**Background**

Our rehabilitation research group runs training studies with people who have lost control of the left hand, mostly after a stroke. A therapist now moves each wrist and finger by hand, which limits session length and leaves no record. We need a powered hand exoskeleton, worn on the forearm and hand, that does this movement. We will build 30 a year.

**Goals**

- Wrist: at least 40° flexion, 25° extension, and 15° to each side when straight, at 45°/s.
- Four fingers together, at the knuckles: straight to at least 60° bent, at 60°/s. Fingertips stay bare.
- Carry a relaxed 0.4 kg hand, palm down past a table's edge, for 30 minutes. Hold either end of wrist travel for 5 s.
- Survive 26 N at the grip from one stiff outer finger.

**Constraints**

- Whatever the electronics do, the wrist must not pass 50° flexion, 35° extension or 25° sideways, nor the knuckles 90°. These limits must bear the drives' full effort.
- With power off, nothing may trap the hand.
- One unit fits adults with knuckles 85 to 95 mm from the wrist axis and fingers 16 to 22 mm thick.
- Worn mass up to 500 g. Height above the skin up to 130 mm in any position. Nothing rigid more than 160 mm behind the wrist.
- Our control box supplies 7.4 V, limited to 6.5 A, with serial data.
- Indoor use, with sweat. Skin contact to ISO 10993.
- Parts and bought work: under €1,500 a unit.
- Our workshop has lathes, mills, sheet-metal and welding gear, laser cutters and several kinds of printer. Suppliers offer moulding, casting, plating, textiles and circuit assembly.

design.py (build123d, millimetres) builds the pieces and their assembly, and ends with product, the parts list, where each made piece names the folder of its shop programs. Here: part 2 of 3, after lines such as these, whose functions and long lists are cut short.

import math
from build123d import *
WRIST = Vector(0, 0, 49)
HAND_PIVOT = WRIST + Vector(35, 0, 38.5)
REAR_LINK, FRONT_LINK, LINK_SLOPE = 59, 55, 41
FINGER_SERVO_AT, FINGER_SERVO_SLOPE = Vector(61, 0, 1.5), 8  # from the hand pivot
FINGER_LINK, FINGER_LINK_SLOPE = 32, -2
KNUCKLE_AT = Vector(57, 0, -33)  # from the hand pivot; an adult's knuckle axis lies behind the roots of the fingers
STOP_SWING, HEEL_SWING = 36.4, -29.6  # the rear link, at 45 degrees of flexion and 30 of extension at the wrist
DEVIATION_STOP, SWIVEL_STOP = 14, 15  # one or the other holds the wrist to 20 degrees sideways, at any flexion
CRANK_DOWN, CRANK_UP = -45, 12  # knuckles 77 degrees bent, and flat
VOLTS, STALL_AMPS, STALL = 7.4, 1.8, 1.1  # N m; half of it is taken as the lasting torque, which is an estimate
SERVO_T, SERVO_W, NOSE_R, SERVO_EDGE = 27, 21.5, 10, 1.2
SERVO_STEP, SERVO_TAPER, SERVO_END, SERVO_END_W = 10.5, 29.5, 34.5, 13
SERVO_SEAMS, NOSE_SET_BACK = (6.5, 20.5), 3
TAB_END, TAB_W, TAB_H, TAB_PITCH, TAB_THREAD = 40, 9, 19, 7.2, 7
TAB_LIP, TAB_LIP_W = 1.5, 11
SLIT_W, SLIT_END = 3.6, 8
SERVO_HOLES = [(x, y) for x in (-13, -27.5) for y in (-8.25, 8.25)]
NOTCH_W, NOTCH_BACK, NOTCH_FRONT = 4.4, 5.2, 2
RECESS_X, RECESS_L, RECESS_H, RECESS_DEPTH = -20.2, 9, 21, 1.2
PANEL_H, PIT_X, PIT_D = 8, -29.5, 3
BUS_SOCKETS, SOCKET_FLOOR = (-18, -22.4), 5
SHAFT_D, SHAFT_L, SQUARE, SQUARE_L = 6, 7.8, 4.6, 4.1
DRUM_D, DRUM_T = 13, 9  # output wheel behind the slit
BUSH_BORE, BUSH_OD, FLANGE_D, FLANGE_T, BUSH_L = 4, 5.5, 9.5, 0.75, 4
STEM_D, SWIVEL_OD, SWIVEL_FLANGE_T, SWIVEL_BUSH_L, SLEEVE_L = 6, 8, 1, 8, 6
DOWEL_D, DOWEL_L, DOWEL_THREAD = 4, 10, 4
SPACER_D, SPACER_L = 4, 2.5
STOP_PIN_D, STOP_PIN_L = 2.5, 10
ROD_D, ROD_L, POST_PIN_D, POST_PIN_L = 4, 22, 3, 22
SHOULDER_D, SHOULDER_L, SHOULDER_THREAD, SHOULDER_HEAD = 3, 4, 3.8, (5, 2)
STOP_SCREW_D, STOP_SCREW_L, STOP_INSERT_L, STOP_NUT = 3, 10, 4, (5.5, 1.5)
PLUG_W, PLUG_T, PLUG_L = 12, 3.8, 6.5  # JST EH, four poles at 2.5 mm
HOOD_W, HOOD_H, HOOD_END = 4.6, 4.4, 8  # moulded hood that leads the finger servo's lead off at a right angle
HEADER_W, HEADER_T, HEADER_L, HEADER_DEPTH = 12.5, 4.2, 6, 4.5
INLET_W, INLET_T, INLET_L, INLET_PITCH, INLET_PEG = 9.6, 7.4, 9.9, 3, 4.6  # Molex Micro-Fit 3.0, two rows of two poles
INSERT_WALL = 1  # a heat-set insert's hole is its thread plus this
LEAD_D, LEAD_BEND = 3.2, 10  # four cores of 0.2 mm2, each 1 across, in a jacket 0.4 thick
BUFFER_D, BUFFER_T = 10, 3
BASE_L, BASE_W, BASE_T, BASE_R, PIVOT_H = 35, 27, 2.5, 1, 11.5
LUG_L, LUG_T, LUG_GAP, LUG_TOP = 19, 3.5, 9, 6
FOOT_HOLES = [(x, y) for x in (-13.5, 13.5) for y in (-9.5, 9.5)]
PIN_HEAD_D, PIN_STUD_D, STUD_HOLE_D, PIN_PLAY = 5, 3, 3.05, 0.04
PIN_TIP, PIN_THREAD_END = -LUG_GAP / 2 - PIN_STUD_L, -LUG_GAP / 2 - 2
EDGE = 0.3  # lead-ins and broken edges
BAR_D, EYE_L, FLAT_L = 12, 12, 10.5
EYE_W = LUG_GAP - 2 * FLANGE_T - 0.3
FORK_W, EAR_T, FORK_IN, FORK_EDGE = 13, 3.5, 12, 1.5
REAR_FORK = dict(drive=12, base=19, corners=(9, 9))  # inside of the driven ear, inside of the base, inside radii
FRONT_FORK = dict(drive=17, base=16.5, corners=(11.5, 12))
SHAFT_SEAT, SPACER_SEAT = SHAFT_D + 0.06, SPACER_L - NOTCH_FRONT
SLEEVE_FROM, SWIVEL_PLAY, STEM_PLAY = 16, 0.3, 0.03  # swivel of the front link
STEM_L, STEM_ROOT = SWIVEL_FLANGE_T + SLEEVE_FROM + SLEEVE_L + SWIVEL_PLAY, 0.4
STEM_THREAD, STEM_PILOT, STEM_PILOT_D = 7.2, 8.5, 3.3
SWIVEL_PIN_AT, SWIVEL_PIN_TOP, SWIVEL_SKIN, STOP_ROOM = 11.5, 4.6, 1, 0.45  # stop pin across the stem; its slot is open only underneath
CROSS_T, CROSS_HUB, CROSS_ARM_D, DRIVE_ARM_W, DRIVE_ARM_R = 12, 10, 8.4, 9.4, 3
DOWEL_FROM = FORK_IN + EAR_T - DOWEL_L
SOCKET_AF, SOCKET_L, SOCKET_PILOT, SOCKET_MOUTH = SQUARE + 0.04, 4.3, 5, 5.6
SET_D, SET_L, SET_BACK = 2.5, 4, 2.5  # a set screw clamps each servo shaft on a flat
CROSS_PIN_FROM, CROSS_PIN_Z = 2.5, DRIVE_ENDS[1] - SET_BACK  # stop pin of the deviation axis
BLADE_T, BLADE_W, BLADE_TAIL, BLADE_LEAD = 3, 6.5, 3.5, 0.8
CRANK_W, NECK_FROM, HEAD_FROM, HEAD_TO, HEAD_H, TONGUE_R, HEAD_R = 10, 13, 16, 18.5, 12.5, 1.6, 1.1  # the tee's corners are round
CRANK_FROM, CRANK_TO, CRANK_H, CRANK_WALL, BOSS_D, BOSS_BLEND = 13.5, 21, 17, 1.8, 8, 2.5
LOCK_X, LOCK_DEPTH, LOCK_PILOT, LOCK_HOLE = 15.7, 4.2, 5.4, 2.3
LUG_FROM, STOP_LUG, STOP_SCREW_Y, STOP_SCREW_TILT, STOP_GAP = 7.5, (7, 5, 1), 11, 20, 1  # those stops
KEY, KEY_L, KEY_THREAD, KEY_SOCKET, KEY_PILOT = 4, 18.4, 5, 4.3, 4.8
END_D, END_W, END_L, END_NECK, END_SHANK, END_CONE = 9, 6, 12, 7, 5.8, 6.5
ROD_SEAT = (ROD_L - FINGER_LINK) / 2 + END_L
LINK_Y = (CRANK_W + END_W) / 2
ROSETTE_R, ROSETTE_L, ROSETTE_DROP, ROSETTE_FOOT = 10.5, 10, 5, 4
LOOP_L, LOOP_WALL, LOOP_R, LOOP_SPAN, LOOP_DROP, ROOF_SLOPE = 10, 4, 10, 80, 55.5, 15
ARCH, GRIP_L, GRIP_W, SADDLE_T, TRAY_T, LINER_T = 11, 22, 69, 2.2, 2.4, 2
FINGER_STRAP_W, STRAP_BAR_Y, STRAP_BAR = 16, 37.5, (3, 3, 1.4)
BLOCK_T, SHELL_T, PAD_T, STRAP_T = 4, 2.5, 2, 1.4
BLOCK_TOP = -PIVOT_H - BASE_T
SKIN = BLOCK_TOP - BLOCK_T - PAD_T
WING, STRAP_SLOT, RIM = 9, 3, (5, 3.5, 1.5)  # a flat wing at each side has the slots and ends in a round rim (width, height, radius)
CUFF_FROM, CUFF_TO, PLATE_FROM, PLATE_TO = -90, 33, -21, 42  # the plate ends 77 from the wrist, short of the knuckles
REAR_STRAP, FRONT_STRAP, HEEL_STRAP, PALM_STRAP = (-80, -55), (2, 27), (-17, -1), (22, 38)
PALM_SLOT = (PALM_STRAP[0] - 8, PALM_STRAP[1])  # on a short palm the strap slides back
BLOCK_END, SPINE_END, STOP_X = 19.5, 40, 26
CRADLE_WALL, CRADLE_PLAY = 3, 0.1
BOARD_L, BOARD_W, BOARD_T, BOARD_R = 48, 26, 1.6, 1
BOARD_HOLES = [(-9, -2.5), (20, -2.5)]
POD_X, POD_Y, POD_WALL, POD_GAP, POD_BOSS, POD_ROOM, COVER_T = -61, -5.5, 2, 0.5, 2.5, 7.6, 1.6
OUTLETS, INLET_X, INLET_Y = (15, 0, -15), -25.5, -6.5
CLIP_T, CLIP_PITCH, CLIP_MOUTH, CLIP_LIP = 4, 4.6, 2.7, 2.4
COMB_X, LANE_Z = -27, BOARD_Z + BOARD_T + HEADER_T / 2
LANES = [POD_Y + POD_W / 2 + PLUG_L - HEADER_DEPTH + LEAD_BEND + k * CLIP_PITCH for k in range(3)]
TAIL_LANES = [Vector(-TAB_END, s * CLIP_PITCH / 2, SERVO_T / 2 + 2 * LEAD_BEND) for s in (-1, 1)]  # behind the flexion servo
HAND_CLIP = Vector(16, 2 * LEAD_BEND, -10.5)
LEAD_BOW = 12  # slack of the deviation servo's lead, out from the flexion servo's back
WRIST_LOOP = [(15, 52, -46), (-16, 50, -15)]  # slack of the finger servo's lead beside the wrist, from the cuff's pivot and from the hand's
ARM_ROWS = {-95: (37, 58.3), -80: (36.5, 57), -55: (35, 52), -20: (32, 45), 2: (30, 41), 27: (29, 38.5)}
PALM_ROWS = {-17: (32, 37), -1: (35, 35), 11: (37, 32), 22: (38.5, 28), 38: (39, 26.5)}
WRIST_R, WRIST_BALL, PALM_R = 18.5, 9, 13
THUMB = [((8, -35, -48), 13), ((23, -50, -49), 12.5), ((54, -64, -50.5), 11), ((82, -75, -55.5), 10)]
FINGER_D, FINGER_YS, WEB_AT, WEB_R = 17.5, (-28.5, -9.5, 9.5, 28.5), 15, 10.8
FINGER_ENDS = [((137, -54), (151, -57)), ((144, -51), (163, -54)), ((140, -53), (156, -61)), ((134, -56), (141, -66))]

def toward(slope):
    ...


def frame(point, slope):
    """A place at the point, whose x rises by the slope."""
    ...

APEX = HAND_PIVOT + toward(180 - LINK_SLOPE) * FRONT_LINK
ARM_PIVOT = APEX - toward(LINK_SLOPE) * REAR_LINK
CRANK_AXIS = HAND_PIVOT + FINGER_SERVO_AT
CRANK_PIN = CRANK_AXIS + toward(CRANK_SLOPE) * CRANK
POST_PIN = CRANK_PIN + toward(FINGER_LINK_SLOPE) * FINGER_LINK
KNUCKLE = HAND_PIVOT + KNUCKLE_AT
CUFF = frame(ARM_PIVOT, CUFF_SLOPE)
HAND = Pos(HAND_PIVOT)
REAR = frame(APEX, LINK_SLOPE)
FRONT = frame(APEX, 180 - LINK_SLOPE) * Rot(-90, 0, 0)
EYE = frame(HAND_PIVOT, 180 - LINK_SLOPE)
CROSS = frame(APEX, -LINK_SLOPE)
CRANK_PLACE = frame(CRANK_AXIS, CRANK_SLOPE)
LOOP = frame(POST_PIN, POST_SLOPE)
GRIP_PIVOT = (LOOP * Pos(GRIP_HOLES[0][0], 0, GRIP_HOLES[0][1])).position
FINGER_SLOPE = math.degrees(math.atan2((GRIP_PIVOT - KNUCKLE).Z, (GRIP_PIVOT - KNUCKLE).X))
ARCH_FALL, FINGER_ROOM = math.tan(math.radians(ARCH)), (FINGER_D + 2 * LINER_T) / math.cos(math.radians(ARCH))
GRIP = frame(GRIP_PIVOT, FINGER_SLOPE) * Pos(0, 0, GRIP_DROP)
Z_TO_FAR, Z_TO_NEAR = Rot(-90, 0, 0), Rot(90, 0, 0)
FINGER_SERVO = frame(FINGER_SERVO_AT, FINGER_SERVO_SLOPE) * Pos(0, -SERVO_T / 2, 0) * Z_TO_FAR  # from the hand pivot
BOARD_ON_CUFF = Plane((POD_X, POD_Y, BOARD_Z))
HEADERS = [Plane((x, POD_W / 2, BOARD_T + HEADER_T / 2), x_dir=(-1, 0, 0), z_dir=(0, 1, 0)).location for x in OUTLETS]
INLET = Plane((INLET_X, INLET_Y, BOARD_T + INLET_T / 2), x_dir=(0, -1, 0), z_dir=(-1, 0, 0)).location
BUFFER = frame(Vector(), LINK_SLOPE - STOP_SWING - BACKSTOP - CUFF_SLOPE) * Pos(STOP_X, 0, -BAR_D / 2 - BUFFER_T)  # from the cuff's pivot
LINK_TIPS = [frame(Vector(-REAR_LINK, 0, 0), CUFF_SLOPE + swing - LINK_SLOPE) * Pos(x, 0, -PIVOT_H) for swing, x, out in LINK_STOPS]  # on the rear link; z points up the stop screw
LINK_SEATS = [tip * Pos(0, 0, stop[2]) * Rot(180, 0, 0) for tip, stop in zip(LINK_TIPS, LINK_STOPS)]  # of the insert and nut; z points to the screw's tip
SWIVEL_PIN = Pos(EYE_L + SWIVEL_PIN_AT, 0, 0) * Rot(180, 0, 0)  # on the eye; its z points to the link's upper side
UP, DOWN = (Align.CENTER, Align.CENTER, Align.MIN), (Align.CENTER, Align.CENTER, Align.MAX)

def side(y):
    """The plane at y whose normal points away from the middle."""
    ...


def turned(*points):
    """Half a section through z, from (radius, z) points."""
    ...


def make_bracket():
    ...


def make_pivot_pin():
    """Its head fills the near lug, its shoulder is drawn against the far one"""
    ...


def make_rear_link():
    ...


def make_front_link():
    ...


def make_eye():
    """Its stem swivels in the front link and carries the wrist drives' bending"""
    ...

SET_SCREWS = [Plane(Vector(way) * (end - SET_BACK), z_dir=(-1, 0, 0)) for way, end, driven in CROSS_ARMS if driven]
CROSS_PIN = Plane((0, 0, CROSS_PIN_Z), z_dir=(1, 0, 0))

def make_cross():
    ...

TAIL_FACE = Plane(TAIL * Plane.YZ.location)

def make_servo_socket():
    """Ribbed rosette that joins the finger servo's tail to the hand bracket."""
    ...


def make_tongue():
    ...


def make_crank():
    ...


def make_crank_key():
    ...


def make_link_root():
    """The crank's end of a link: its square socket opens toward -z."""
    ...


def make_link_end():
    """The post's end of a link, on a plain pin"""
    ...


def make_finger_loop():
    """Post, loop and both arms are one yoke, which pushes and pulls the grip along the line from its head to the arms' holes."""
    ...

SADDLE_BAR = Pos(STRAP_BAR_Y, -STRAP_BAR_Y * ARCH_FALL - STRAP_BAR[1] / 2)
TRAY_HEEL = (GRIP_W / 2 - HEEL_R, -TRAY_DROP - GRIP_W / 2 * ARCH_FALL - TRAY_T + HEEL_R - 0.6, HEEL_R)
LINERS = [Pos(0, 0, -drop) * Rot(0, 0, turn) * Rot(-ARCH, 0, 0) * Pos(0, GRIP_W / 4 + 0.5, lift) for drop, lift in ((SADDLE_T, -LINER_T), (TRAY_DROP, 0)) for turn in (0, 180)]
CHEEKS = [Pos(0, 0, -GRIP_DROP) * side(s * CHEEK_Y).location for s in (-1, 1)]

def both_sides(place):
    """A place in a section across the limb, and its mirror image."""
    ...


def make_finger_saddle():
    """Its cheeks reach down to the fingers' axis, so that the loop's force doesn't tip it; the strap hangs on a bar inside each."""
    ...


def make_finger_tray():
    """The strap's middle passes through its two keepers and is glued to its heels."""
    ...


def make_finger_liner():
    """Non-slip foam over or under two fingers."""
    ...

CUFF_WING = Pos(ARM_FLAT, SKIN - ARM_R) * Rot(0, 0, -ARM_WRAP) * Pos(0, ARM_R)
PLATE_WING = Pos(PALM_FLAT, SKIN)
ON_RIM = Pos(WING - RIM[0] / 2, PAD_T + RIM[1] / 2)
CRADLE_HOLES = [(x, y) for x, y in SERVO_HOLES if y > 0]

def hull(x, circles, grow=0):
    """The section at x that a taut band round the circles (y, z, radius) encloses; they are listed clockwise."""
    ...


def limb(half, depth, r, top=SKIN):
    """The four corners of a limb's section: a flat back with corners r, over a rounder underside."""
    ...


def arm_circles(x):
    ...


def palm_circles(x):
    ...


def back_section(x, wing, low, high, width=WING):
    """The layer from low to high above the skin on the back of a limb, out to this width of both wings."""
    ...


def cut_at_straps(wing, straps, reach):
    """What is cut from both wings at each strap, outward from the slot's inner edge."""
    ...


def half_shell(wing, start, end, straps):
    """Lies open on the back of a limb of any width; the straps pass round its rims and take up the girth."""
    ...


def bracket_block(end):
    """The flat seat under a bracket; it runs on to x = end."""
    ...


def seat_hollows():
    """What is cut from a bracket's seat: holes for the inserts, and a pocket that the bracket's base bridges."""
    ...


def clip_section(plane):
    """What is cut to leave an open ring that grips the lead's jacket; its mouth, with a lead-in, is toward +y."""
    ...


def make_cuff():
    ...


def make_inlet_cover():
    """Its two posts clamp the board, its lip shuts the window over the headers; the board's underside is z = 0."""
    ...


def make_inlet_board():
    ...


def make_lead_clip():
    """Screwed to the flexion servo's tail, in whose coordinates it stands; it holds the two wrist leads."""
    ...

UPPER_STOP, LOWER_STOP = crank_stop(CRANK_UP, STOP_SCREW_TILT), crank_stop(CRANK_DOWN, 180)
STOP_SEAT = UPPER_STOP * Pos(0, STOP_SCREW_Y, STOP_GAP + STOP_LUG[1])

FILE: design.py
def make_hand_plate():
    servo, belly, far = Plane(FINGER_SERVO), SERVO_W / 2 + 0.05, SERVO_T + CRADLE_PLAY
    rear, front = (x + s * NOTCH_W * 3 / 4 for (x, _), s in zip(sorted(CRADLE_HOLES), (-1, 1)))
    (wide, thick, _), top, cheek = STOP_LUG, SKIN + PAD_T + SHELL_T, Plane.XZ.offset(SERVO_T / 2 - far - CRADLE_WALL)
    axis, upper, lower = frame(FINGER_SERVO_AT, FINGER_SERVO_SLOPE), UPPER_STOP * Pos(0, 0, STOP_GAP + thick / 2), LOWER_STOP * Pos(0, 0, thick / 2)
    seen = lambda place, x, z: ((place * Pos(x, 0, z)).position.X, (place * Pos(x, 0, z)).position.Z)
    with BuildPart() as plate:
        with BuildSketch(servo):  # cradle under the finger servo
            with Locations((rear, belly)):
                Rectangle(front - rear, 2 * BLOCK_T, align=Align.MIN)
        extrude(amount=far)
        with BuildSketch(cheek) as outline:  # its far cheek runs on past the nose and carries the crank's stops
            Polygon(seen(axis, rear, NOTCH_W * 3 / 4 - CRADLE_HOLES[0][1]), seen(axis, rear, -belly - 2 * BLOCK_T), seen(axis, front, -belly - 2 * BLOCK_T),
                    seen(lower, 0, thick / 2), seen(lower, 0, -thick / 2), seen(upper, wide / 4, -thick / 2), seen(upper, -wide / 4, thick / 2), align=None)
            fillet(outline.vertices().sort_by(Axis.X)[0], 2)
        extrude(amount=CRADLE_WALL)
        with BuildSketch(*[Plane(lug * cheek.location) for lug in (upper, lower)]):
            RectangleRounded(*STOP_LUG)
        extrude(amount=cheek.origin.Y - LUG_FROM)
        with Locations(STOP_SEAT):
            CounterBoreHole(STOP_SCREW_D / 2 + 0.2, (STOP_SCREW_D + INSERT_WALL) / 2, STOP_INSERT_L, thick + STOP_GAP + 1)
        for start, end in ((0, NOTCH_FRONT - CRADLE_PLAY), (SERVO_T - NOTCH_BACK + CRADLE_PLAY, far)):  # lugs in the case's notches, for two through screws
            with BuildSketch(servo.offset(start)):
                with Locations(*[(x, y + 2) for x, y in CRADLE_HOLES]):
                    SlotCenterToCenter(4, NOTCH_W - 2 * CRADLE_PLAY, rotation=90)
            extrude(amount=end - start)
        with Locations(servo.offset(far + CRADLE_WALL)):
            with Locations(*CRADLE_HOLES):
                CounterBoreHole(1.1, (2 + INSERT_WALL) / 2, CRADLE_WALL, 2 * SERVO_T)
        with Locations(HAND_CLIP + Vector(0, 0, CLIP_LIP)):
            Box(CLIP_T, CLIP_PITCH * 4 / 3, LOOP_L, align=DOWN)
        extrude(clip_section(Plane(HAND_CLIP, x_dir=(0, 1, 0), z_dir=(1, 0, 0))), CLIP_T, both=True, mode=Mode.SUBTRACT)
        split(bisect_by=Plane.XY.offset(top - SHELL_T / 2))
        with Locations((PLATE_TO, 0, top + 0.5)):  # past the plate's end it stays clear of the knuckles
            Box(2 * SERVO_T, 2 * SERVO_T, BLOCK_T, align=(Align.MIN, Align.CENTER, Align.MAX), mode=Mode.SUBTRACT)
        add(half_shell(PLATE_WING, PLATE_FROM, PLATE_TO, (HEEL_STRAP, PALM_SLOT)))
        add(bracket_block(SPINE_END))
        add(seat_hollows(), mode=Mode.SUBTRACT)
    return plate.part


def pad(wing, start, end, straps):
    """Closed-cell foam with a non-slip skin. It covers the whole shell but where a strap passes."""
    with BuildPart() as foam:
        extrude(back_section(start, wing, 0, PAD_T), end - start, dir=(1, 0, 0))
        add(cut_at_straps(wing, straps, WING), mode=Mode.SUBTRACT)
    return foam.part


def make_cuff_pad():
    return pad(CUFF_WING, CUFF_FROM, CUFF_TO, (REAR_STRAP, FRONT_STRAP))


def make_hand_pad():
    return pad(PLATE_WING, PLATE_FROM, PLATE_TO, (HEEL_STRAP, PALM_SLOT))


def strap(circles, ends, eye, bar, tail):
    """Runs round the circles and through the slot at each bar, and back onto itself, down to the height tail."""
    (start, end), (width, height, corner) = ends, bar
    inner, outer = ((eye * Pos(0, up)).position for up in (-height / 2 - STRAP_T - 1, 2 * height))
    band = lambda grow: [hull(x, [(inner.X, inner.Y, 1), *circles(x), (-inner.X, inner.Y, 1)], grow) for x in ends]
    with BuildPart() as webbing:
        loft(band(2 * STRAP_T))
        split(bisect_by=Plane.XY.offset(tail))
        loft(band(STRAP_T))
        loft(band(0), mode=Mode.SUBTRACT)
        with BuildSketch(Plane.YZ.offset(start)):
            half = [(inner.X, inner.Y), (outer.X, outer.Y), (outer.X, 0)]
            Polygon(*half, *[(-y, z) for y, z in reversed(half)], align=None)
        extrude(amount=end - start, mode=Mode.SUBTRACT)
        for grow, mode in ((STRAP_T - 0.05, Mode.ADD), (0.05, Mode.SUBTRACT)):
            with BuildSketch(Plane.YZ.offset(start)):
                with Locations(*both_sides(eye)):
                    RectangleRounded(width + 2 * grow, height + 2 * grow, corner + grow)
            extrude(amount=end - start, mode=mode)
    return webbing.part


def make_rear_strap():
    return strap(arm_circles, REAR_STRAP, CUFF_WING * ON_RIM, RIM, SKIN - 35)


def make_front_strap():
    return strap(arm_circles, FRONT_STRAP, CUFF_WING * ON_RIM, RIM, SKIN - 28)


def make_heel_strap():
    """Passes behind the thumb: it holds the bracket down and keeps the plate from sliding toward the knuckles."""
    return strap(palm_circles, HEEL_STRAP, PLATE_WING * ON_RIM, RIM, SKIN - 25)


def make_palm_strap():
    """Lies between the thumb's web and the crease that the knuckles fold."""
    return strap(palm_circles, PALM_STRAP, PLATE_WING * ON_RIM, RIM, SKIN - 15)


def make_finger_strap():
    y, z, r = TRAY_HEEL
    return strap(lambda x: [(y, z, r), (-y, z, r)], (-FINGER_STRAP_W / 2, FINGER_STRAP_W / 2), SADDLE_BAR, STRAP_BAR, z - r + 0.5)


# ---------------------------------------------------------------- bought units

def servo_outline(inset=0):
    half = [(0, NOSE_R), (-SERVO_STEP, NOSE_R), (-SERVO_STEP - 1, SERVO_W / 2), (-SERVO_TAPER, SERVO_W / 2), (-SERVO_END, SERVO_END_W / 2)]
    with BuildSketch() as outline:
        with BuildLine():
            Polyline(*half, *[(x, -y) for x, y in reversed(half)])
            ThreePointArc((0, -NOSE_R), (NOSE_R, 0), (0, NOSE_R))
        make_face()
        if inset:
            offset(amount=-inset, kind=Kind.INTERSECTION)
    return outline.sketch


def make_servo_case():
    middle = SERVO_T / 2
    with BuildPart() as case:
        extrude(servo_outline(), SERVO_T, dir=(0, 0, 1))
        chamfer(case.edges().group_by(Axis.Z)[0] + case.edges().group_by(Axis.Z)[-1], SERVO_EDGE)
        for z in SERVO_SEAMS:  # between gear cover, middle case and back cover
            extrude(Pos(0, 0, z) * (servo_outline() - servo_outline(0.3)), 0.15, both=True, mode=Mode.SUBTRACT)
        with BuildSketch(Plane.XY.offset(middle)) as tab:
            with Locations((-TAB_END, 0)):
                Rectangle(TAB_END - SERVO_TAPER, TAB_W, align=(Align.MIN, Align.CENTER))
                Rectangle(TAB_LIP, TAB_LIP_W, align=(Align.MIN, Align.CENTER))
            chamfer(tab.vertices().group_by(Axis.X)[0], 0.6)
        extrude(amount=TAB_H / 2, both=True)
        with Locations((-SLIT_END, 0, middle)):
            Box(SERVO_T, SERVO_T, SLIT_W, align=(Align.MIN, Align.CENTER, Align.CENTER), mode=Mode.SUBTRACT)
        with BuildSketch(Plane.XY.offset(middle)):  # the nose's back lobe is the shorter one
            with Locations((-NOSE_SET_BACK, 0)):
                Rectangle(2 * NOSE_R, SERVO_W, align=(Align.MIN, Align.CENTER))
                Circle(NOSE_R, mode=Mode.SUBTRACT)
        extrude(amount=middle, mode=Mode.SUBTRACT)
        with Locations((0, 0, middle)):
            Cylinder(DRUM_D / 2 + 0.2, DRUM_T + 0.2, mode=Mode.SUBTRACT)
            Cylinder(SHAFT_D / 2 + 0.03, middle, align=DOWN, mode=Mode.SUBTRACT)
        revolve(turned((0, 0), (7.5, 0), (7, 0.6), (5.5, 0.6), (4.8, 1.5), (0, 1.5)), Axis.Z, mode=Mode.SUBTRACT)  # stepped dish round the shaft
        with Locations(*[(RECESS_X, s * SERVO_W / 2, middle) for s in (-1, 1)]):
            Box(RECESS_L, 2 * RECESS_DEPTH, RECESS_H, mode=Mode.SUBTRACT)
        with Locations((RECESS_X, SERVO_W / 2 - RECESS_DEPTH, middle)):  # panel in the recess that has no sockets
            Box(RECESS_L, RECESS_DEPTH, PANEL_H)
        with Locations((PIT_X, 0, 0), (PIT_X, 0, SERVO_T)):
            Cylinder(PIT_D / 2, 1, mode=Mode.SUBTRACT)
        with Locations(*[(x, -SOCKET_FLOOR, middle) for x in BUS_SOCKETS]):
            Box(PLUG_T + 0.1, PLUG_L, PLUG_W + 0.1, align=(Align.CENTER, Align.MAX, Align.CENTER), mode=Mode.SUBTRACT)
        for z, depth in ((0, NOTCH_FRONT), (SERVO_T, NOTCH_BACK)):
            with BuildSketch(Plane.XY.offset(z)):
                with Locations(*[(x, y + math.copysign(2, y)) for x, y in SERVO_HOLES]):
                    SlotCenterToCenter(4, NOTCH_W, rotation=90)
            extrude(amount=depth, both=True, mode=Mode.SUBTRACT)
            with Locations((RECESS_X, 0, z)):
                Box(6, 6, 1, mode=Mode.SUBTRACT)
        with Locations(*[(x, y, middle) for x, y in SERVO_HOLES]):
            Cylinder(1.1, SERVO_T, mode=Mode.SUBTRACT)
        with Locations(*[Plane.YZ.offset(-TAB_END).location * Pos(0, middle + s * TAB_PITCH / 2, 0) for s in (-1, 1)]):
            Cylinder(1.25, TAB_THREAD, align=UP, mode=Mode.SUBTRACT)  # M2.5
    return case.part


def make_servo_output():
    middle = SERVO_T / 2
    with BuildPart() as output:
        with Locations((0, 0, middle)):
            Cylinder(DRUM_D / 2, DRUM_T)
            Cylinder(SHAFT_D / 2, middle + SHAFT_L, align=DOWN)
        chamfer(output.edges().group_by(Axis.Z)[0], 0.5)
        with BuildSketch(Plane.XY.offset(-SHAFT_L)):  # four flats on the round shaft
            Circle(SHAFT_D)
            Rectangle(SQUARE, SQUARE, mode=Mode.SUBTRACT)
        extrude(amount=SQUARE_L, mode=Mode.SUBTRACT)
        with Locations((-BLADE_TAIL - 0.1, 0, middle + 0.025)):
            Box(DRUM_D, BLADE_W + 0.06, BLADE_T + 0.05, align=(Align.MIN, Align.CENTER, Align.CENTER), mode=Mode.SUBTRACT)
        Hole(1.1, 2 * SERVO_T)
    return output.part


def bush(d, outside, flange, thick, length):
    with BuildPart() as body:
        end = thick - length
        revolve(turned((d / 2, end), (outside / 2 - 0.3, end), (outside / 2, end + 0.5), (outside / 2, 0), (flange / 2, 0),
                       (flange / 2, thick), (d / 2 + 0.3 * thick, thick), (d / 2, 0.7 * thick)), Axis.Z)
    return body.part


def make_bush():
    return bush(BUSH_BORE, BUSH_OD, FLANGE_D, FLANGE_T, BUSH_L)


def make_swivel_bush():
    return bush(STEM_D, SWIVEL_OD, BAR_D, SWIVEL_FLANGE_T, SWIVEL_BUSH_L)


def make_swivel_sleeve():
    with BuildPart() as sleeve:
        Cylinder(SWIVEL_OD / 2, SLEEVE_L, align=UP)
        chamfer(sleeve.edges().group_by(Axis.Z)[0], EDGE)
        Hole(STEM_D / 2)
    return sleeve.part


def make_spacer():
    """Fills the case's notch, so that the screw's pull closes on the insert's face"""
    with BuildPart() as spacer:
        Cylinder(SPACER_D / 2, SPACER_L, align=UP)
        Hole(1.1)
    return spacer.part


def plain_pin(d, length):
    with BuildPart() as pin:
        Cylinder(d / 2, length, align=UP)
        chamfer(pin.edges().filter_by(GeomType.CIRCLE), d / 10)
    return pin.part


def make_post_pin():
    return plain_pin(POST_PIN_D, POST_PIN_L)


def make_link_rod():
    return plain_pin(ROD_D, ROD_L)


def make_stop_pin():
    return plain_pin(STOP_PIN_D, STOP_PIN_L)


def make_buffer():
    with BuildPart() as buffer:
        Cylinder(BUFFER_D / 2, BUFFER_T, align=DOWN)
        fillet(buffer.edges().group_by(Axis.Z)[0], 0.8)
    return buffer.part


def make_dowel():
    """An M2 screw in its outer end pulls it, to part the links."""
    with BuildPart() as dowel:
        Cylinder(DOWEL_D / 2, DOWEL_L, align=UP)
        chamfer(dowel.edges().filter_by(GeomType.CIRCLE), 0.4)
        with Locations((0, 0, DOWEL_L)):
            Hole(1, DOWEL_THREAD)
    return dowel.part


def screw(d, length, head, key, socket):
    """A socket screw with the head's (radius, z) outline; it bears at z = 0."""
    with BuildPart() as body:
        revolve(turned((0, -length), (0.38 * d, -length), (d / 2, 0.12 * d - length), *head, (0, head[-1][1])), Axis.Z)
        with BuildSketch(Plane.XY.offset(head[-1][1])):
            RegularPolygon(key / 2, 6, major_radius=False)
        extrude(amount=-socket, mode=Mode.SUBTRACT)
    return body.part


def m2_cap_screw(length):
    return screw(2, length, [(1, 0), (1.9, 0), (1.9, 1.8), (1.7, 2)], 1.5, 1.1)


def countersunk_screw(d, length, key):
    return screw(d, length, [(d / 2, -0.62 * d), (1.12 * d, 0)], key, 0.45 * d)


def button_screw(d, length, head, key):
    return screw(d, length, [(d / 2, 0), (head / 2, 0), (head / 2, 0.08 * d), (0.4 * head, 0.36 * d), (0.4 * d, 0.55 * d)], key, 0.35 * d)


def make_cradle_screw():
    return m2_cap_screw(30)


def make_set_screw():
    return screw(SET_D, SET_L, [(SET_D / 2, 0)], 1.3, 1.5)


def make_servo_screw():
    return m2_cap_screw(25)


def make_crank_screw():
    return m2_cap_screw(5)


def make_grip_screw():
    """Its shoulder is drawn against the insert, and the loop's arm turns on it."""
    r, (head, high) = SHOULDER_D / 2, SHOULDER_HEAD
    return screw(2, SHOULDER_THREAD, [(1, 0), (r, 0), (r, SHOULDER_L), (head / 2, SHOULDER_L), (head / 2, SHOULDER_L + high - EDGE), (head / 2 - EDGE, SHOULDER_L + high)], 2, 1.3)


def make_stop_screw():
    return screw(STOP_SCREW_D, STOP_SCREW_L, [(STOP_SCREW_D / 2, 0)], 1.5, 2)


def make_stop_nut():
    with BuildPart() as nut:
        with BuildSketch():
            RegularPolygon(STOP_NUT[0] / 2, 6, major_radius=False)
        extrude(amount=STOP_NUT[1])
        Hole(STOP_SCREW_D / 2)
    return nut.part


def make_foot_screw():
    return countersunk_screw(2.5, 6, 1.5)


def make_socket_screw():
    return button_screw(2.5, 10, 4.7, 1.5)


def make_cover_screw():
    return countersunk_screw(2, 14, 1.3)


def make_tail_screw():
    return button_screw(2.5, 16, 4.7, 1.5)


def make_swivel_screw():
    return button_screw(4, 6, 7.6, 2.5)


def make_lock_nut():
    with BuildPart() as nut:
        with BuildSketch():
            RegularPolygon(2.75, 6, major_radius=False)
        extrude(amount=2.4)
        with Locations((0, 0, 2.4)):
            Cone(2.6, 2.2, 1.6, align=UP)
        Hole(1.5)
    return nut.part


def insert(d, length):
    with BuildPart() as body:
        Cylinder((d + INSERT_WALL) / 2, length, align=DOWN)
        Hole(d / 2)
    return body.part


def make_insert_m2():
    return insert(2, 3)


def make_insert_m2_5():
    return insert(2.5, BLOCK_T)


def make_stop_insert():
    return insert(STOP_SCREW_D, STOP_INSERT_L)


def make_bus_plug():
    """Its nose is at z = 0, the wires leave at the top; two bevelled corners key it."""
    with BuildPart() as plug:
        Box(PLUG_W, PLUG_T, PLUG_L, align=UP)
        chamfer(plug.edges().filter_by(Axis.Z).group_by(Axis.Y)[-1], 0.6)
        with Locations((0, 0, PLUG_L)):
            with GridLocations(2.5, 0, 4, 1):
                Box(1.7, 2, 2, mode=Mode.SUBTRACT)
    return plug.part


def make_angle_plug():
    """The same plug under a moulded hood; the lead leaves along +x."""
    with BuildPart() as plug:
        add(make_bus_plug())
        with BuildSketch(Plane.YZ.offset(-PLUG_W / 2)) as hood:
            with Locations((0, PLUG_L)):
                Rectangle(HOOD_W, HOOD_H, align=(Align.CENTER, Align.MIN))
            fillet(hood.vertices().group_by(Axis.Y)[-1], 2)
        extrude(amount=PLUG_W / 2 + HOOD_END)
    return plug.part


def make_bus_header():
    """Its mouth is at z = 0; it lies on the board with its -y side."""
    with BuildPart() as header:
        Box(HEADER_W, HEADER_T, HEADER_L, align=DOWN)
        with BuildSketch() as mouth:
            Rectangle(PLUG_W + 0.1, PLUG_T + 0.1)
            chamfer(mouth.vertices().group_by(Axis.Y)[-1], 0.6)
        extrude(amount=-HEADER_DEPTH, mode=Mode.SUBTRACT)
    return header.part


def make_inlet_socket():
    """Its mouth is at z = 0; the plug's latch catches the ramp on its +y side."""
    with BuildPart() as socket:
        Box(INLET_W, INLET_T, INLET_L, align=DOWN)
        with BuildSketch(Plane.YZ):
            Polygon((INLET_T / 2, -0.5), (INLET_T / 2, -3), (INLET_T / 2 + 1.4, -3), align=None)
        extrude(amount=0.7, both=True)
        with BuildSketch() as mouth:
            with GridLocations(INLET_PITCH, INLET_PITCH, 2, 2):
                Rectangle(2.5, 2.5)
            chamfer([v for v in mouth.vertices() if v.X * v.Y > 0 and abs(v.Y) > 1], 0.7)
        extrude(amount=-7, mode=Mode.SUBTRACT)
    return socket.part


# ---------------------------------------------------------------- the dummy arm

def capsule(a, b, ra, rb):
    """A tapering limb with ball ends."""
    a, b = Vector(a), Vector(b)
    length = (b - a).length
    s = (ra - rb) / length
    c = math.sqrt(1 - s * s)
    along = Plane(a, z_dir=b - a)
    with BuildPart() as limb:
        with BuildSketch(Plane(along.location * Plane.XZ.location)):
            with BuildLine():
                RadiusArc((ra * c, ra * s), (0, -ra), ra)
                Line((ra * c, ra * s), (rb * c, length + rb * s))
                RadiusArc((0, length + rb), (rb * c, length + rb * s), rb)
                Line((0, length + rb), (0, -ra))
            make_face()
        revolve(axis=Axis(a, b - a))
    return limb.part


def across(point, half, r):
    return capsule(Vector(point) - Vector(0, half, 0), Vector(point) + Vector(0, half, 0), r, r)


def make_dummy_forearm():
    wrist = (CUFF.inverse() * Pos(WRIST)).position
    flat = min(ARM_ROWS.values())[0] - WRIST_R
    with BuildPart() as arm:
        last = hull(wrist.X, limb(flat + WRIST_R - 1, 2 * WRIST_R - 1, WRIST_R - 1.5, wrist.Z + WRIST_R - 0.5))
        loft([*(hull(x, arm_circles(x)) for x in ARM_ROWS), last], ruled=True)
        add(across(wrist, flat, WRIST_R))
        with Locations(wrist):
            Sphere(WRIST_BALL + 0.05, mode=Mode.SUBTRACT)
        with Locations(Plane(wrist, z_dir=toward(-6))):
            Cone(0.5, 28, 20, align=UP, mode=Mode.SUBTRACT)  # room for the neck of the palm's ball
    return arm.part


def make_dummy_palm():
    wrist = WRIST - HAND_PIVOT
    flat, half = min(ARM_ROWS.values())[0] - WRIST_R, max(PALM_ROWS.values())[0]
    with BuildPart() as palm:
        heel = hull(wrist.X + 10, limb(26, 30, PALM_R, wrist.Z + 15))
        last = hull(KNUCKLE_AT.X - 6, limb(half - 0.5, 2 * PALM_R - 0.5, PALM_R - 0.5, SKIN - 0.2))
        loft([heel, *(hull(x, palm_circles(x)) for x in PALM_ROWS), last], ruled=True)
        for k, ((a, ra), (b, rb)) in enumerate(zip(THUMB, THUMB[1:])):
            add(capsule(a, b, ra - 0.4 * bool(k), rb))
        for swing in (-20, 20):  # room for the forearm's end
            add(across((0, 0, 0), flat, WRIST_R + 0.8 + swing / 200).rotate(Axis.Z, swing).translate(wrist), mode=Mode.SUBTRACT)
        with Locations(Plane.YZ.offset(wrist.X).location * Pos(0, wrist.Z, 0)):
            Sphere(WRIST_BALL)
            Cylinder(2, WRIST_R + 6, align=UP)
        add(across(KNUCKLE_AT, half - PALM_R, PALM_R + 0.1), mode=Mode.SUBTRACT)
    return palm.part


def make_dummy_fingers():
    r, grip, half = FINGER_D / 2, HAND.inverse() * GRIP, max(PALM_ROWS.values())[0] - PALM_R
    web = KNUCKLE_AT + toward(FINGER_SLOPE) * WEB_AT
    with BuildPart() as fingers:
        add(across(KNUCKLE_AT, half, PALM_R))
        for at, size in ((KNUCKLE_AT, PALM_R), (web, WEB_R)):
            with BuildSketch(Plane(at, x_dir=(0, 1, 0), z_dir=toward(FINGER_SLOPE))):
                SlotCenterToCenter(2 * half, 2 * size - 0.4)
        loft()
        add(across(web, half, WEB_R))
        for y, ends in zip(FINGER_YS, FINGER_ENDS):
            z = -abs(y) * ARCH_FALL - SADDLE_T - FINGER_ROOM / 2
            root, middle = ((grip * Pos(x, y, z)).position for x in (-30, 24))
            joint, tip = (Vector(x, y, height) for x, height in ends)
            add(capsule(root, middle, r, r))
            add(capsule(middle, joint, r - 0.15, r - 0.5))
            add(capsule(joint, tip, r - 0.7, r - 1.3))
    return fingers.part


# ---------------------------------------------------------------- places

SERVOS = [REAR * side(REAR_FORK["drive"] + EAR_T).location, FRONT * side(FRONT_FORK["drive"] + EAR_T).location, HAND * FINGER_SERVO]
OUTPUTS = [CROSS * side(REAR_FORK["drive"] + EAR_T).location, SERVOS[1], CRANK_PLACE * Pos(0, -SERVO_T / 2, 0) * Z_TO_FAR]
BOARD = CUFF * BOARD_ON_CUFF.location
PLUGS = [*[BOARD * header * Pos(0, 0, -HEADER_DEPTH) for header in HEADERS],
         *[servo * Plane((BUS_SOCKETS[k], -SOCKET_FLOOR, SERVO_T / 2), x_dir=(0, 0, 1), z_dir=(0, -1, 0)).location for servo, k in zip(SERVOS, (1, 0, 0))]]
ROOTS = [frame(CRANK_PIN, FINGER_LINK_SLOPE) * side(s * LINK_Y).location for s in (-1, 1)]
ENDS = [frame(POST_PIN, FINGER_LINK_SLOPE + 180) * side(s * LINK_Y).location for s in (-1, 1)]
FLIP = Rot(180, 0, 0)

if __name__ == "__main__":
    bracket, pin, nut, short_bush, dowel = make_bracket(), make_pivot_pin(), make_lock_nut(), make_bush(), make_dowel()
    case, output, plug, header = make_servo_case(), make_servo_output(), make_bus_plug(), make_bus_header()
    link_root, link_end, rod, liner, stop_pin = make_link_root(), make_link_end(), make_link_rod(), make_finger_liner(), make_stop_pin()
    m2, m2_5, spacer, set_screw = make_insert_m2(), make_insert_m2_5(), make_spacer(), make_set_screw()
    servo_screw, crank_screw, foot_screw, cradle_screw = make_servo_screw(), make_crank_screw(), make_foot_screw(), make_cradle_screw()
    socket_screw, tail_screw, cover_screw, grip_screw = make_socket_screw(), make_tail_screw(), make_cover_screw(), make_grip_screw()
    stop_insert, stop_screw, stop_nut = make_stop_insert(), make_stop_screw(), make_stop_nut()
    swivel = EYE * Plane.YZ.offset(EYE_L).location
    assembly = Compound(children=[
        CUFF * make_cuff(),  # Cuff-1
        CUFF * make_cuff_pad(),  # Cuff pad-1
        CUFF * make_rear_strap(),  # Rear strap-1
        CUFF * make_front_strap(),  # Front strap-1
        CUFF * BUFFER * FLIP * make_buffer(),  # Buffer-1
        BOARD * make_inlet_board(),  # Inlet board-1
        BOARD * make_inlet_cover(),  # Inlet cover-1
        BOARD * INLET * make_inlet_socket(),  # Inlet socket-1
        *[BOARD * place * header for place in HEADERS],  # Bus header
        *[BOARD * Pos(x, y, BOARD_T + POD_ROOM + COVER_T) * cover_screw for x, y in BOARD_HOLES],  # Cover screw
        HAND * make_hand_plate(),  # Hand plate-1
        HAND * make_hand_pad(),  # Hand pad-1
        HAND * make_heel_strap(),  # Heel strap-1
        HAND * make_palm_strap(),  # Palm strap-1
        *[place * bracket for place in (CUFF, HAND)],  # Bracket
        *[place * Pos(x, y, BLOCK_TOP) * m2_5 for place in (CUFF, HAND) for x, y in FOOT_HOLES],  # Foot insert
        *[place * Pos(x, y, -PIVOT_H) * foot_screw for place, holes in ((CUFF, FOOT_HOLES), (HAND, FOOT_HOLES[:2])) for x, y in holes],  # Foot screw
        *[place * Z_TO_NEAR * pin for place in (CUFF, HAND)],  # Pivot pin
        *[place * side(LUG_GAP / 2 + LUG_T).location * nut for place in (CUFF, HAND)],  # Lock nut
        *[place * side(s * EYE_W / 2).location * short_bush for place in (CUFF, HAND) for s in (-1, 1)],  # Bush
        *[link * side(-FORK_IN).location * FLIP * short_bush for link in (REAR, FRONT)],  # Bush
        REAR * make_rear_link(),  # Rear link-1
        FRONT * make_front_link(),  # Front link-1
        EYE * make_eye(),  # Eye-1
        swivel * Pos(0, 0, STEM_L) * make_swivel_screw(),  # Swivel screw-1
        swivel * Pos(0, 0, SWIVEL_FLANGE_T) * FLIP * make_swivel_bush(),  # Swivel bush-1
        swivel * Pos(0, 0, SWIVEL_FLANGE_T + SLEEVE_FROM) * make_swivel_sleeve(),  # Swivel sleeve-1

        EYE * SWIVEL_PIN * Pos(0, 0, SWIVEL_PIN_TOP - STOP_PIN_L) * stop_pin,  # Stop pin-1
        CROSS * make_cross(),  # Cross-1
        CROSS * CROSS_PIN.offset(CROSS_PIN_FROM).location * stop_pin,  # Stop pin-2
        *[CROSS * place.offset(SQUARE / 2 + SET_L).location * set_screw for place in SET_SCREWS],  # Set screw
        *[link * side(-DOWEL_FROM).location * dowel for link in (REAR, FRONT)],  # Dowel
        *[place * case for place in SERVOS],  # Servo case
        *[place * output for place in OUTPUTS],  # Servo output
        *[place * Pos(x, y, -SPACER_SEAT) * m2 for place in SERVOS[:2] for x, y in SERVO_HOLES],  # Insert
        *[place * Pos(x, y, -SPACER_SEAT) * spacer for place in SERVOS[:2] for x, y in SERVO_HOLES],  # Spacer
        *[place * Pos(x, y, SERVO_T - NOTCH_BACK) * servo_screw for place in SERVOS[:2] for x, y in SERVO_HOLES],  # Servo screw
        OUTPUTS[2] * Pos(0, 0, -SHAFT_L) * FLIP * servo_screw,  # Servo screw-9
        HAND * make_servo_socket(),  # Servo socket-1
        *[HAND * Pos(x, y, ROSETTE_FOOT - PIVOT_H) * socket_screw for x, y in FOOT_HOLES[2:]],  # Socket screw
        *[HAND * TAIL_FACE.location * Pos(s * TAB_PITCH / 2, 0, -ROSETTE_L) * FLIP * tail_screw for s in (-1, 1)],  # Tail screw
        *[SERVOS[2] * Pos(x, y, 0) * FLIP * cradle_screw for x, y in CRADLE_HOLES],  # Cradle screw
        *[SERVOS[2] * Pos(x, y, SERVO_T + CRADLE_PLAY + CRADLE_WALL) * m2 for x, y in CRADLE_HOLES],  # Insert
        SERVOS[0] * make_lead_clip(),  # Lead clip-1
        *[SERVOS[0] * Pos(-TAB_END - CLIP_T, 0, (SERVO_T + s * TAB_PITCH) / 2) * Rot(0, -90, 0) * socket_screw for s in (-1, 1)],  # Socket screw
        CRANK_PLACE * make_tongue(),  # Tongue-1
        CRANK_PLACE * make_crank(),  # Crank-1
        CRANK_PLACE * Pos(LOCK_X, 0, 0) * side(CRANK_W / 2).location * crank_screw,  # Crank screw-1
        *[place * stop_insert for place in (HAND * STOP_SEAT, REAR * LINK_SEATS[0], REAR * LINK_SEATS[1])],  # Stop insert
        *[place * Pos(0, 0, STOP_SCREW_L) * stop_screw for place in (HAND * UPPER_STOP * Pos(0, STOP_SCREW_Y, 0), REAR * LINK_TIPS[0], REAR * LINK_TIPS[1])],  # Stop screw
        *[place * stop_nut for place in (HAND * STOP_SEAT, REAR * LINK_SEATS[0], REAR * LINK_SEATS[1])],  # Stop nut
        frame(CRANK_PIN, FINGER_LINK_SLOPE) * Z_TO_FAR * make_crank_key(),  # Crank key-1
        *[place * link_root for place in ROOTS],  # Link root
        *[place * Plane.YZ.offset(END_L - ROD_SEAT).location * rod for place in ROOTS],  # Link rod
        *[place * link_end for place in ENDS],  # Link end
        *[place * Pos(0, 0, END_W / 2) * crank_screw for place in ROOTS],  # Crank screw
        LOOP * Z_TO_FAR * Pos(0, 0, -POST_PIN_L / 2) * make_post_pin(),  # Post pin-1
        LOOP * make_finger_loop(),  # Finger loop-1
        GRIP * make_finger_saddle(),  # Finger saddle-1
        *[GRIP * place * m2 for place in CHEEKS],  # Insert
        *[GRIP * place * grip_screw for place in CHEEKS],  # Grip screw
        GRIP * make_finger_tray(),  # Finger tray-1
        GRIP * make_finger_strap(),  # Finger strap-1
        *[GRIP * place * liner for place in LINERS],  # Finger liner
        *[BOARD * Pos(x, y, 0) * m2 for x, y in BOARD_HOLES],  # Insert
        *[place * plug for place in PLUGS[:-1]],  # Bus plug
        PLUGS[-1] * make_angle_plug(),  # Angle plug-1
        CUFF * make_dummy_forearm(),  # Dummy forearm-1
        HAND * make_dummy_palm(),  # Dummy palm-1
        HAND * make_dummy_fingers(),  # Dummy fingers-1
    ])

    def copies(name, *numbers):
        return [f"{name}-{n}" for n in numbers]

    def via(body, place, point, way):
        """A point of a lead and its direction there, both given in that place."""
        return [body, (place * Pos(point)).position, Vector(way).normalized().transform(Plane(place).reverse_transform, is_direction=True)]

    def over_the_cuff(n):
        """From the inlet board's plug through its place in the comb."""
        x, lane = POD_X + OUTLETS[n], LANES[n]
        return [via("forearm", PLUGS[n], (0, 0, PLUG_L), Z), via("forearm", CUFF, (x + lane - LANES[0] + LEAD_BEND, lane, LANE_Z), X), via("forearm", CUFF, (COMB_X + CLIP_T / 2, lane, LANE_Z), X)]

    def into_the_top(body, servo, climb):
        """Up the back of a servo, from so far below its plug, and over into its rear socket."""
        x, y, z = BUS_SOCKETS[1], -SOCKET_FLOOR - PLUG_L, SERVO_T / 2
        return [via(body, servo, (x, y + climb, z + 2 * LEAD_BEND), -Y), via(body, servo, (x, y - 1, z + 2 * LEAD_BEND), -Y),
                via(body, servo, (x, y - 1 - LEAD_BEND, z + LEAD_BEND), -Z), via(body, servo, (x, y - 1, z), Y), via(body, servo, (x, y, z), Y)]

    def into_the_side():
        """Forward behind the finger servo, up its back, and over its edge into the angle plug; it stays under the deviation servo's tail."""
        level, back = PLUG_L + HOOD_H / 2, HAND_CLIP.Y
        return [via("hand", PLUGS[-1], (back, LEAD_BEND, level - 2 * LEAD_BEND), -Y), via("hand", PLUGS[-1], (back, 0, level - LEAD_BEND), Z),
                via("hand", PLUGS[-1], (back - LEAD_BEND, 0, level), -X), via("hand", PLUGS[-1], (HOOD_END, 0, level), -X)]

    def hinge(name, on, moves, at, axis, span, **more):
        return {"name": name, "type": "hinge", "on": on, "moves": moves, "at": at, "axis": axis, "range": span, **more}

    def put(names, way, travel, place=Location()):
        return {"put": names, "from": Vector(way).transform(Plane(place).reverse_transform, is_direction=True), "travel": travel}

    def female(d, pitch, start, end):
        return {"male": False, "d": d, "pitch": pitch, "from": start, "to": end}

    def male(d, pitch, start, end):
        return {**female(d, pitch, start, end), "male": True}

    X, Y, Z = Vector(1, 0, 0), Vector(0, 1, 0), Vector(0, 0, 1)
    SERVO = f"serial bus servo wCK type, {VOLTS} V, {STALL} N m, {STALL_AMPS} A stall, geared 241:1, with potentiometer and driver"
    DUMMY = "jointed dummy arm, left, hand 200 long"
    printed = lambda folder, finish: {"folder": folder, "material": "PA12", "finish": finish}
    milled = lambda folder, finish, **more: {"folder": folder, "material": "aluminium 6061-T6", "finish": finish, **more}
    foam = lambda folder: {"folder": folder, "material": "foam", "finish": "#f3e9dc plastic"}
    webbing = lambda size, grams: {"bought": f"hook-and-loop strap {size}", "material": "fabric", "finish": "#f7eee2 plastic", "grams": grams, "flexible": True}
    dummy = lambda grams: {"bought": DUMMY, "material": "silicone", "finish": "#fbeadb plastic", "grams": grams, "prop": True}
    bushing = lambda name, grams, colour="dark grey": {"bought": f"{name}, plastic", "material": "filled pa6 with solid lubricant", "finish": f"{colour} plastic", "grams": grams}
    hard_pin = lambda d, length, grams: {"bought": f"hardened dowel pin {d} m6 x {length}, stainless, ISO 8734", "material": "stainless steel 420, hardened", "finish": "stainless steel", "grams": grams}
    BLUE, PALE, SLATE = "#0a2a9c plastic", "#fbf7ea plastic", "#8f93ad plastic"

    product = {
        "name": "Wrist and finger rehabilitation exoskeleton",
        "yearly": 30,
        "pieces": {
            "Cuff": printed("cuff", PALE),
            "Inlet cover": printed("inlet_cover", PALE),
            "Hand plate": printed("hand_plate", PALE),
            "Rear link": printed("rear_link", BLUE),
            "Front link": printed("front_link", BLUE),
            "Servo socket": printed("servo_socket", "#8d9194 plastic"),
            "Lead clip": printed("lead_clip", "black plastic"),
            "Finger loop": printed("finger_loop", SLATE),
            "Finger saddle": printed("finger_saddle", PALE),
            "Finger tray": printed("finger_tray", PALE),
            "Bracket": milled("bracket", "grey anodised aluminium"),
            "Eye": milled("eye", "#0a2a9c anodised aluminium", threads=[female(4, 0.7, X * (EYE_L + STEM_L), X * (EYE_L + STEM_L - STEM_THREAD))]),
            "Cross": milled("cross", "aluminium", threads=[female(SET_D, 0.45, place.offset(CROSS_T / 2).origin, place.offset(SOCKET_AF / 2).origin) for place in SET_SCREWS]),
            "Tongue": milled("tongue", "aluminium", threads=[female(2, 0.4, Y * BLADE_T / 2, -Y * BLADE_T / 2), female(2, 0.4, (LOCK_X, CRANK_W / 2 - CRANK_WALL, 0), (LOCK_X, CRANK_W / 2 - CRANK_WALL - LOCK_DEPTH, 0))]),
            "Pivot pin": {"folder": "pivot_pin", "material": "stainless steel 303", "finish": "stainless steel", "threads": [male(PIN_STUD_D, 0.5, Z * PIN_TIP, Z * PIN_THREAD_END)]},
            "Crank": milled("crank", "#b8484a anodised aluminium"),
            "Link root": milled("link_root", "#141414 anodised aluminium"),
            "Link end": milled("link_end", "#141414 anodised aluminium"),
            "Crank key": {"folder": "crank_key", "material": "steel C45", "finish": "blackened steel", "threads": [female(2, 0.4, Z * s * KEY_L / 2, Z * s * (KEY_L / 2 - KEY_THREAD)) for s in (-1, 1)]},
            "Cuff pad": foam("cuff_pad"),
            "Hand pad": foam("hand_pad"),
            "Finger liner": foam("finger_liner"),
            "Inlet board": {"folder": "inlet_board", "material": "FR4", "finish": "green plastic"},
            "Servo case": {"bought": SERVO, "material": "pa6, glass-filled", "finish": "#1c1c1c plastic", "grams": 45,
                           "threads": [female(2.5, 0.45, (-TAB_END, 0, z), (TAB_THREAD - TAB_END, 0, z)) for z in ((SERVO_T - TAB_PITCH) / 2, (SERVO_T + TAB_PITCH) / 2)]},
            "Servo output": {"bought": SERVO, "material": "zinc", "finish": "#55565a paint", "grams": 4},
            "Bush": bushing("flanged plain bush 4 x 5.5 x 4, flange 9.5", 0.13, "#b4b4b0"),
            "Swivel bush": bushing("flanged plain bush 6 x 8 x 8, flange 12", 0.35),
            "Swivel sleeve": bushing("plain bush 6 x 8 x 6", 0.2),
            "Spacer": {"bought": "round spacer M2 x 2.5, bore 2.2, outside 4, brass", "material": "brass", "finish": "brass", "grams": 0.18},
            "Link rod": hard_pin(ROD_D, ROD_L, 2.1),
            "Post pin": hard_pin(POST_PIN_D, POST_PIN_L, 1.2),
            "Stop pin": hard_pin(STOP_PIN_D, STOP_PIN_L, 0.4),
            "Grip screw": {"bought": f"shoulder screw {SHOULDER_D} x {SHOULDER_L}, M2, stainless", "material": "stainless steel 303", "finish": "stainless steel", "grams": 0.6,
                           "threads": [male(2, 0.4, (0, 0, 0), -Z * SHOULDER_THREAD)]},
            "Buffer": {"bought": "FOOT 10x3", "finish": "#f3e9dc rubber"},
            "Inlet socket": {"bought": "Molex Micro-Fit 3.0 header, 4 poles, right angle, latching, 8.5 A", "material": "PA6", "finish": "black plastic", "grams": 1},
            "Bus header": {"bought": "JST EH header, 4 poles, side entry, 3 A", "material": "PA6", "finish": "white plastic", "grams": 0.4},
            # The plugs come crimped on the three bought leads
            "Bus plug": {"bought": "JST EH plug, 4 poles, 3 A", "material": "PA6", "finish": "black plastic", "grams": 0.4},
            "Angle plug": {"bought": "JST EH plug, 4 poles, 3 A, with a moulded right-angle hood", "material": "PA6", "finish": "black plastic", "grams": 0.7},
            "Rear strap": webbing("25 x 300, non-slip lining", 5),
            "Front strap": webbing("25 x 230, non-slip lining", 4),
            "Heel strap": webbing("16 x 260, non-slip lining", 3),
            "Palm strap": webbing("16 x 250, non-slip lining", 3),
            "Finger strap": webbing("16 x 200", 2),
            "Dowel": {"bought": "pull dowel 4 m6 x 10, one end tapped M2, hardened and ground", "material": "bearing steel", "finish": "steel", "grams": 0.9,
                      "threads": [female(2, 0.4, Z * DOWEL_L, Z * (DOWEL_L - DOWEL_THREAD))]},
            "Lock nut": {"bought": "ISO10511 M3"},
            "Insert": {"bought": "INSERT M2x3"},
            "Foot insert": {"bought": "INSERT M2.5x4"},
            "Stop insert": {"bought": "INSERT M3x4"},
            "Stop screw": {"bought": "ISO4026 M3x10", "finish": "zinc steel"},
            "Stop nut": {"bought": "ISO4035 M3"},
            "Swivel screw": {"bought": "ISO7380 M4x6"},
            "Set screw": {"bought": "ISO4026 M2.5x4"},
            "Servo screw": {"bought": "ISO4762 M2x25", "finish": "blackened steel"},
            "Cradle screw": {"bought": "ISO4762 M2x30", "finish": "blackened steel"},
            "Crank screw": {"bought": "ISO4762 M2x5", "finish": "zinc steel"},
            "Foot screw": {"bought": "ISO10642 M2.5x6", "finish": "zinc steel"},
            "Socket screw": {"bought": "ISO7380 M2.5x10", "finish": "zinc steel"},
            "Cover screw": {"bought": "ISO10642 M2x14"},
            "Tail screw": {"bought": "ISO7380 M2.5x16"},
            "Dummy forearm": dummy(360),
            "Dummy palm": dummy(280),
            "Dummy fingers": dummy(120),
        },
        "bodies": {
            "forearm": ["Cuff-1", "Dummy forearm-1"],
            "rear link": ["Rear link-1", "Servo case-1", *copies("Bush", 1, 2, 5), *[f"{name}-{n}" for name in ("Insert", "Spacer", "Servo screw") for n in (1, 2, 3, 4)],
                          "Lead clip-1", *copies("Socket screw", 3, 4), "Bus plug-4", *copies("Stop insert", 2, 3), *copies("Stop screw", 2, 3), *copies("Stop nut", 2, 3)],
            "cross": ["Cross-1", "Stop pin-2", *copies("Dowel", 1, 2), *copies("Servo output", 1, 2), *copies("Set screw", 1, 2)],
            "front link": ["Front link-1", "Servo case-2", "Bush-6", "Swivel bush-1", "Swivel sleeve-1", *[f"{name}-{n}" for name in ("Insert", "Spacer", "Servo screw") for n in (5, 6, 7, 8)], "Bus plug-5"],
            "eye": ["Eye-1", "Stop pin-1", "Swivel screw-1", *copies("Bush", 3, 4)],
            "hand": ["Hand plate-1", "Hand pad-1", "Heel strap-1", "Palm strap-1", "Bracket-2", "Pivot pin-2", "Lock nut-2", *copies("Foot insert", 5, 6, 7, 8), *copies("Foot screw", 5, 6),
                     "Servo socket-1", *copies("Socket screw", 1, 2), *copies("Tail screw", 1, 2), *copies("Cradle screw", 1, 2), *copies("Insert", 9, 10), "Servo case-3", "Angle plug-1",
                     "Stop insert-1", "Stop screw-1", "Stop nut-1", "Dummy palm-1"],
            "crank": ["Crank-1", "Tongue-1", "Servo output-3", "Servo screw-9", *copies("Crank screw", 1, 2, 3), "Crank key-1", "Post pin-1",
                      *[f"{name}-{n}" for name in ("Link root", "Link rod", "Link end") for n in (1, 2)]],
            "post": ["Finger loop-1"],
            "fingers": ["Finger saddle-1", *copies("Insert", 11, 12), *copies("Grip screw", 1, 2), "Finger tray-1", "Finger strap-1", *copies("Finger liner", 1, 2, 3, 4), "Dummy fingers-1"],
        },
        # Screws that go into inserts or metal are set with medium threadlocker, which is listed as no join
        "joins": [
            ["Cuff pad-1", "Cuff-1", "glue"], ["Buffer-1", "Cuff-1", "glue"], ["Hand pad-1", "Hand plate-1", "glue"], ["Finger strap-1", "Finger tray-1", "glue"],
            *[[name, host, "glue"] for name, host in zip(copies("Finger liner", 1, 2, 3, 4), ["Finger saddle-1"] * 2 + ["Finger tray-1"] * 2)],
            # Epoxy takes the play out of tee and key; a screw keeps each in
            ["Tongue-1", "Crank-1", "glue"], *[["Crank key-1", name, "glue"] for name in ("Crank-1", *copies("Link root", 1, 2))],
            # Retaining compound fixes the plain pins in their reamed holes
            *[[f"Link rod-{n}", f"{name}-{n}", "glue"] for name in ("Link root", "Link end") for n in (1, 2)], *[["Post pin-1", name, "glue"] for name in copies("Link end", 1, 2)],
            ["Stop pin-1", "Eye-1", "glue"], ["Stop pin-2", "Cross-1", "glue"],
            # A removable retaining compound holds the dowels: an M2 screw pulls them with about 500 N
            *[[name, "Cross-1", "glue"] for name in copies("Dowel", 1, 2)],
            # Bushes are sold oversize for an H7 seat and drawn at its size; the next piece traps each of them
            *[[bush_copy, host, "press"] for bush_copy, host in zip(copies("Bush", 1, 2, 3, 4, 5, 6), ["Rear link-1"] * 2 + ["Eye-1"] * 2 + ["Rear link-1", "Front link-1"])],
            ["Swivel bush-1", "Front link-1", "press"], ["Swivel sleeve-1", "Front link-1", "press"],
            # All inserts are knurled and melted in with a hot tip, not pressed cold
            *[[name, host, "press"] for name, host in zip(copies("Insert", *range(1, 15)), ["Rear link-1"] * 4 + ["Front link-1"] * 4 + ["Hand plate-1"] * 2 + ["Finger saddle-1"] * 2 + ["Cuff-1"] * 2)],
            *[[name, host, "press"] for name, host in zip(copies("Foot insert", *range(1, 9)), ["Cuff-1"] * 4 + ["Hand plate-1"] * 4)], ["Stop insert-1", "Hand plate-1", "press"],
            *[[name, "Rear link-1", "press"] for name in copies("Stop insert", 2, 3)],
            *[[name, "Inlet board-1", "solder"] for name in ("Inlet socket-1", *copies("Bus header", 1, 2, 3))],
            # The plugs hold by their friction locks and pull out by hand
            *[[name, host, "press"] for name, host in zip([*copies("Bus plug", 1, 2, 3, 4, 5), "Angle plug-1"], copies("Bus header", 1, 2, 3) + copies("Servo case", 1, 2, 3))],
        ],
        "joints": [
            hinge("forearm pivot", "forearm", "rear link", ARM_PIVOT, Y, [HEEL_SWING, STOP_SWING]),
            hinge("wrist flexion", "rear link", "cross", APEX, -Y, [-35, 39]),  # 30 degrees of extension to 44 of flexion at the wrist, which is drawn 5 flexed
            # 20 degrees at the wrist; toward extension the linkage gears it up, and the swivel's stop comes first (at 7 in full extension)
            hinge("wrist deviation", "cross", "front link", APEX, toward(90 - LINK_SLOPE), [-DEVIATION_STOP, DEVIATION_STOP]),
            hinge("swivel", "front link", "eye", swivel.position, toward(-LINK_SLOPE), [-SWIVEL_STOP, SWIVEL_STOP]),
            hinge("hand pivot", "eye", "hand", HAND_PIVOT, Y, [-45, 45]),
            hinge("finger drive", "hand", "crank", CRANK_AXIS, -Y, [CRANK_DOWN, CRANK_UP]),
            hinge("post pin", "crank", "post", POST_PIN, Y, [-22, 10]),
            hinge("knuckles", "hand", "fingers", KNUCKLE, Y, [-14.5, 64]),  # from flat to 77 degrees bent
        ],
        # The controller keeps to each patient's own range, inside these. Stop screw 1 sets the fingers' flat end, from 3 degrees higher at the crank to 8 lower
        "stops": [{"joint": joint, "at": at, "between": pair} for joint, at, pair in (
            ("forearm pivot", STOP_SWING, ["Stop screw-2", "Bracket-1"]), ("forearm pivot", HEEL_SWING, ["Stop screw-3", "Bracket-1"]),
            *[("wrist deviation", s * DEVIATION_STOP, ["Front link-1", "Stop pin-2"]) for s in (-1, 1)],
            *[("swivel", s * SWIVEL_STOP, ["Stop pin-1", "Front link-1"]) for s in (-1, 1)],
            ("finger drive", CRANK_DOWN, ["Crank-1", "Hand plate-1"]), ("finger drive", CRANK_UP, ["Crank-1", "Stop screw-1"]))],
        "loops": [
            {"between": ["forearm", "hand"], "type": "ball", "at": WRIST},  # the wearer's wrist
            {"between": ["post", "fingers"], "at": GRIP_PIVOT, "axis": Y},
        ],
        # Flexion is geared 1:1; palm down, a limp hand and what it wears take 0.3 to 0.46 N m of the lasting 0.55.
        # Deviation is geared up 1.0 in full flexion, 1.4 as drawn and 2.3 in full extension: 0.55, 0.38 and 0.24 N m reach the wrist for long, and twice that at stall.
        # So it is worn palm down. Thumb up, the hand's weight takes 0.45 to 0.9 N m of this servo, which is for some seconds only, as is any stretch of a stiff wrist:
        # the controller holds each servo to 0.9 A rms over half a minute.
        "drives": [{"joint": joint, "by": [f"Servo case-{n}", f"Servo output-{n}"], "rated": STALL / 2, "peak": STALL, "speed": speed, "brake": False}
                   for joint, n, speed in (("wrist flexion", 1, 45), ("wrist deviation", 2, 45), ("finger drive", 3, 60))],
        # Supply: one rail of 7.4 V from the control box off the limb (medical supply, limited to 6.5 A; its latching stop button opens the rail).
        # Its lead (0.75 mm2) latches into J1, keyed and rated 8.5 A, for the 5.4 A of three stalled servos. On the board the rail parts into three branches,
        # each with a resettable fuse (holds 1.5 A, trips at 3), a buffer and a surge diode; the two data lines are common.
        # Lead 1: J2 to the flexion servo. Lead 2: J3 to the deviation servo. Lead 3: J4 to the finger servo. Each (7.4 V, ground, receive, transmit; 0.2 mm2, 3 A; plugs 3 A)
        # feeds one servo, which has its own H-bridge and potentiometer and takes 0.9 A at its lasting torque and 1.8 A at stall. No brakes, no fans. Leads
        "cables": [{"d": LEAD_D, "finish": "#d4d4d0 rubber", "through": points} for points in (
            [*over_the_cuff(0), via("rear link", SERVOS[0], TAIL_LANES[0] - X * CLIP_T, X), via("rear link", SERVOS[0], TAIL_LANES[0] + X * 7.6, X), *into_the_top("rear link", SERVOS[0], -0.8)],
            [*over_the_cuff(1), via("rear link", SERVOS[0], TAIL_LANES[1] - X * CLIP_T, X), via("rear link", SERVOS[0], TAIL_LANES[1] + X * 30 + Z * LEAD_BOW, X),
             via("front link", PLUGS[4], (0, 0, PLUG_L + 5), -Z), via("front link", PLUGS[4], (0, 0, PLUG_L), -Z)],
            [*over_the_cuff(2), via("forearm", CUFF, WRIST_LOOP[0], X), via("hand", HAND, WRIST_LOOP[1], (1, -0.8, 0.8)),
             via("hand", HAND, HAND_CLIP - X * CLIP_T, X), via("hand", HAND, HAND_CLIP + X * CLIP_T, X), *into_the_side()])],
        "order": [
            put(["Cuff-1"], Z, 30),
            put(copies("Foot insert", 1, 2, 3, 4), Z, 10, CUFF),
            put(copies("Insert", 13, 14), Z, 15, CUFF),
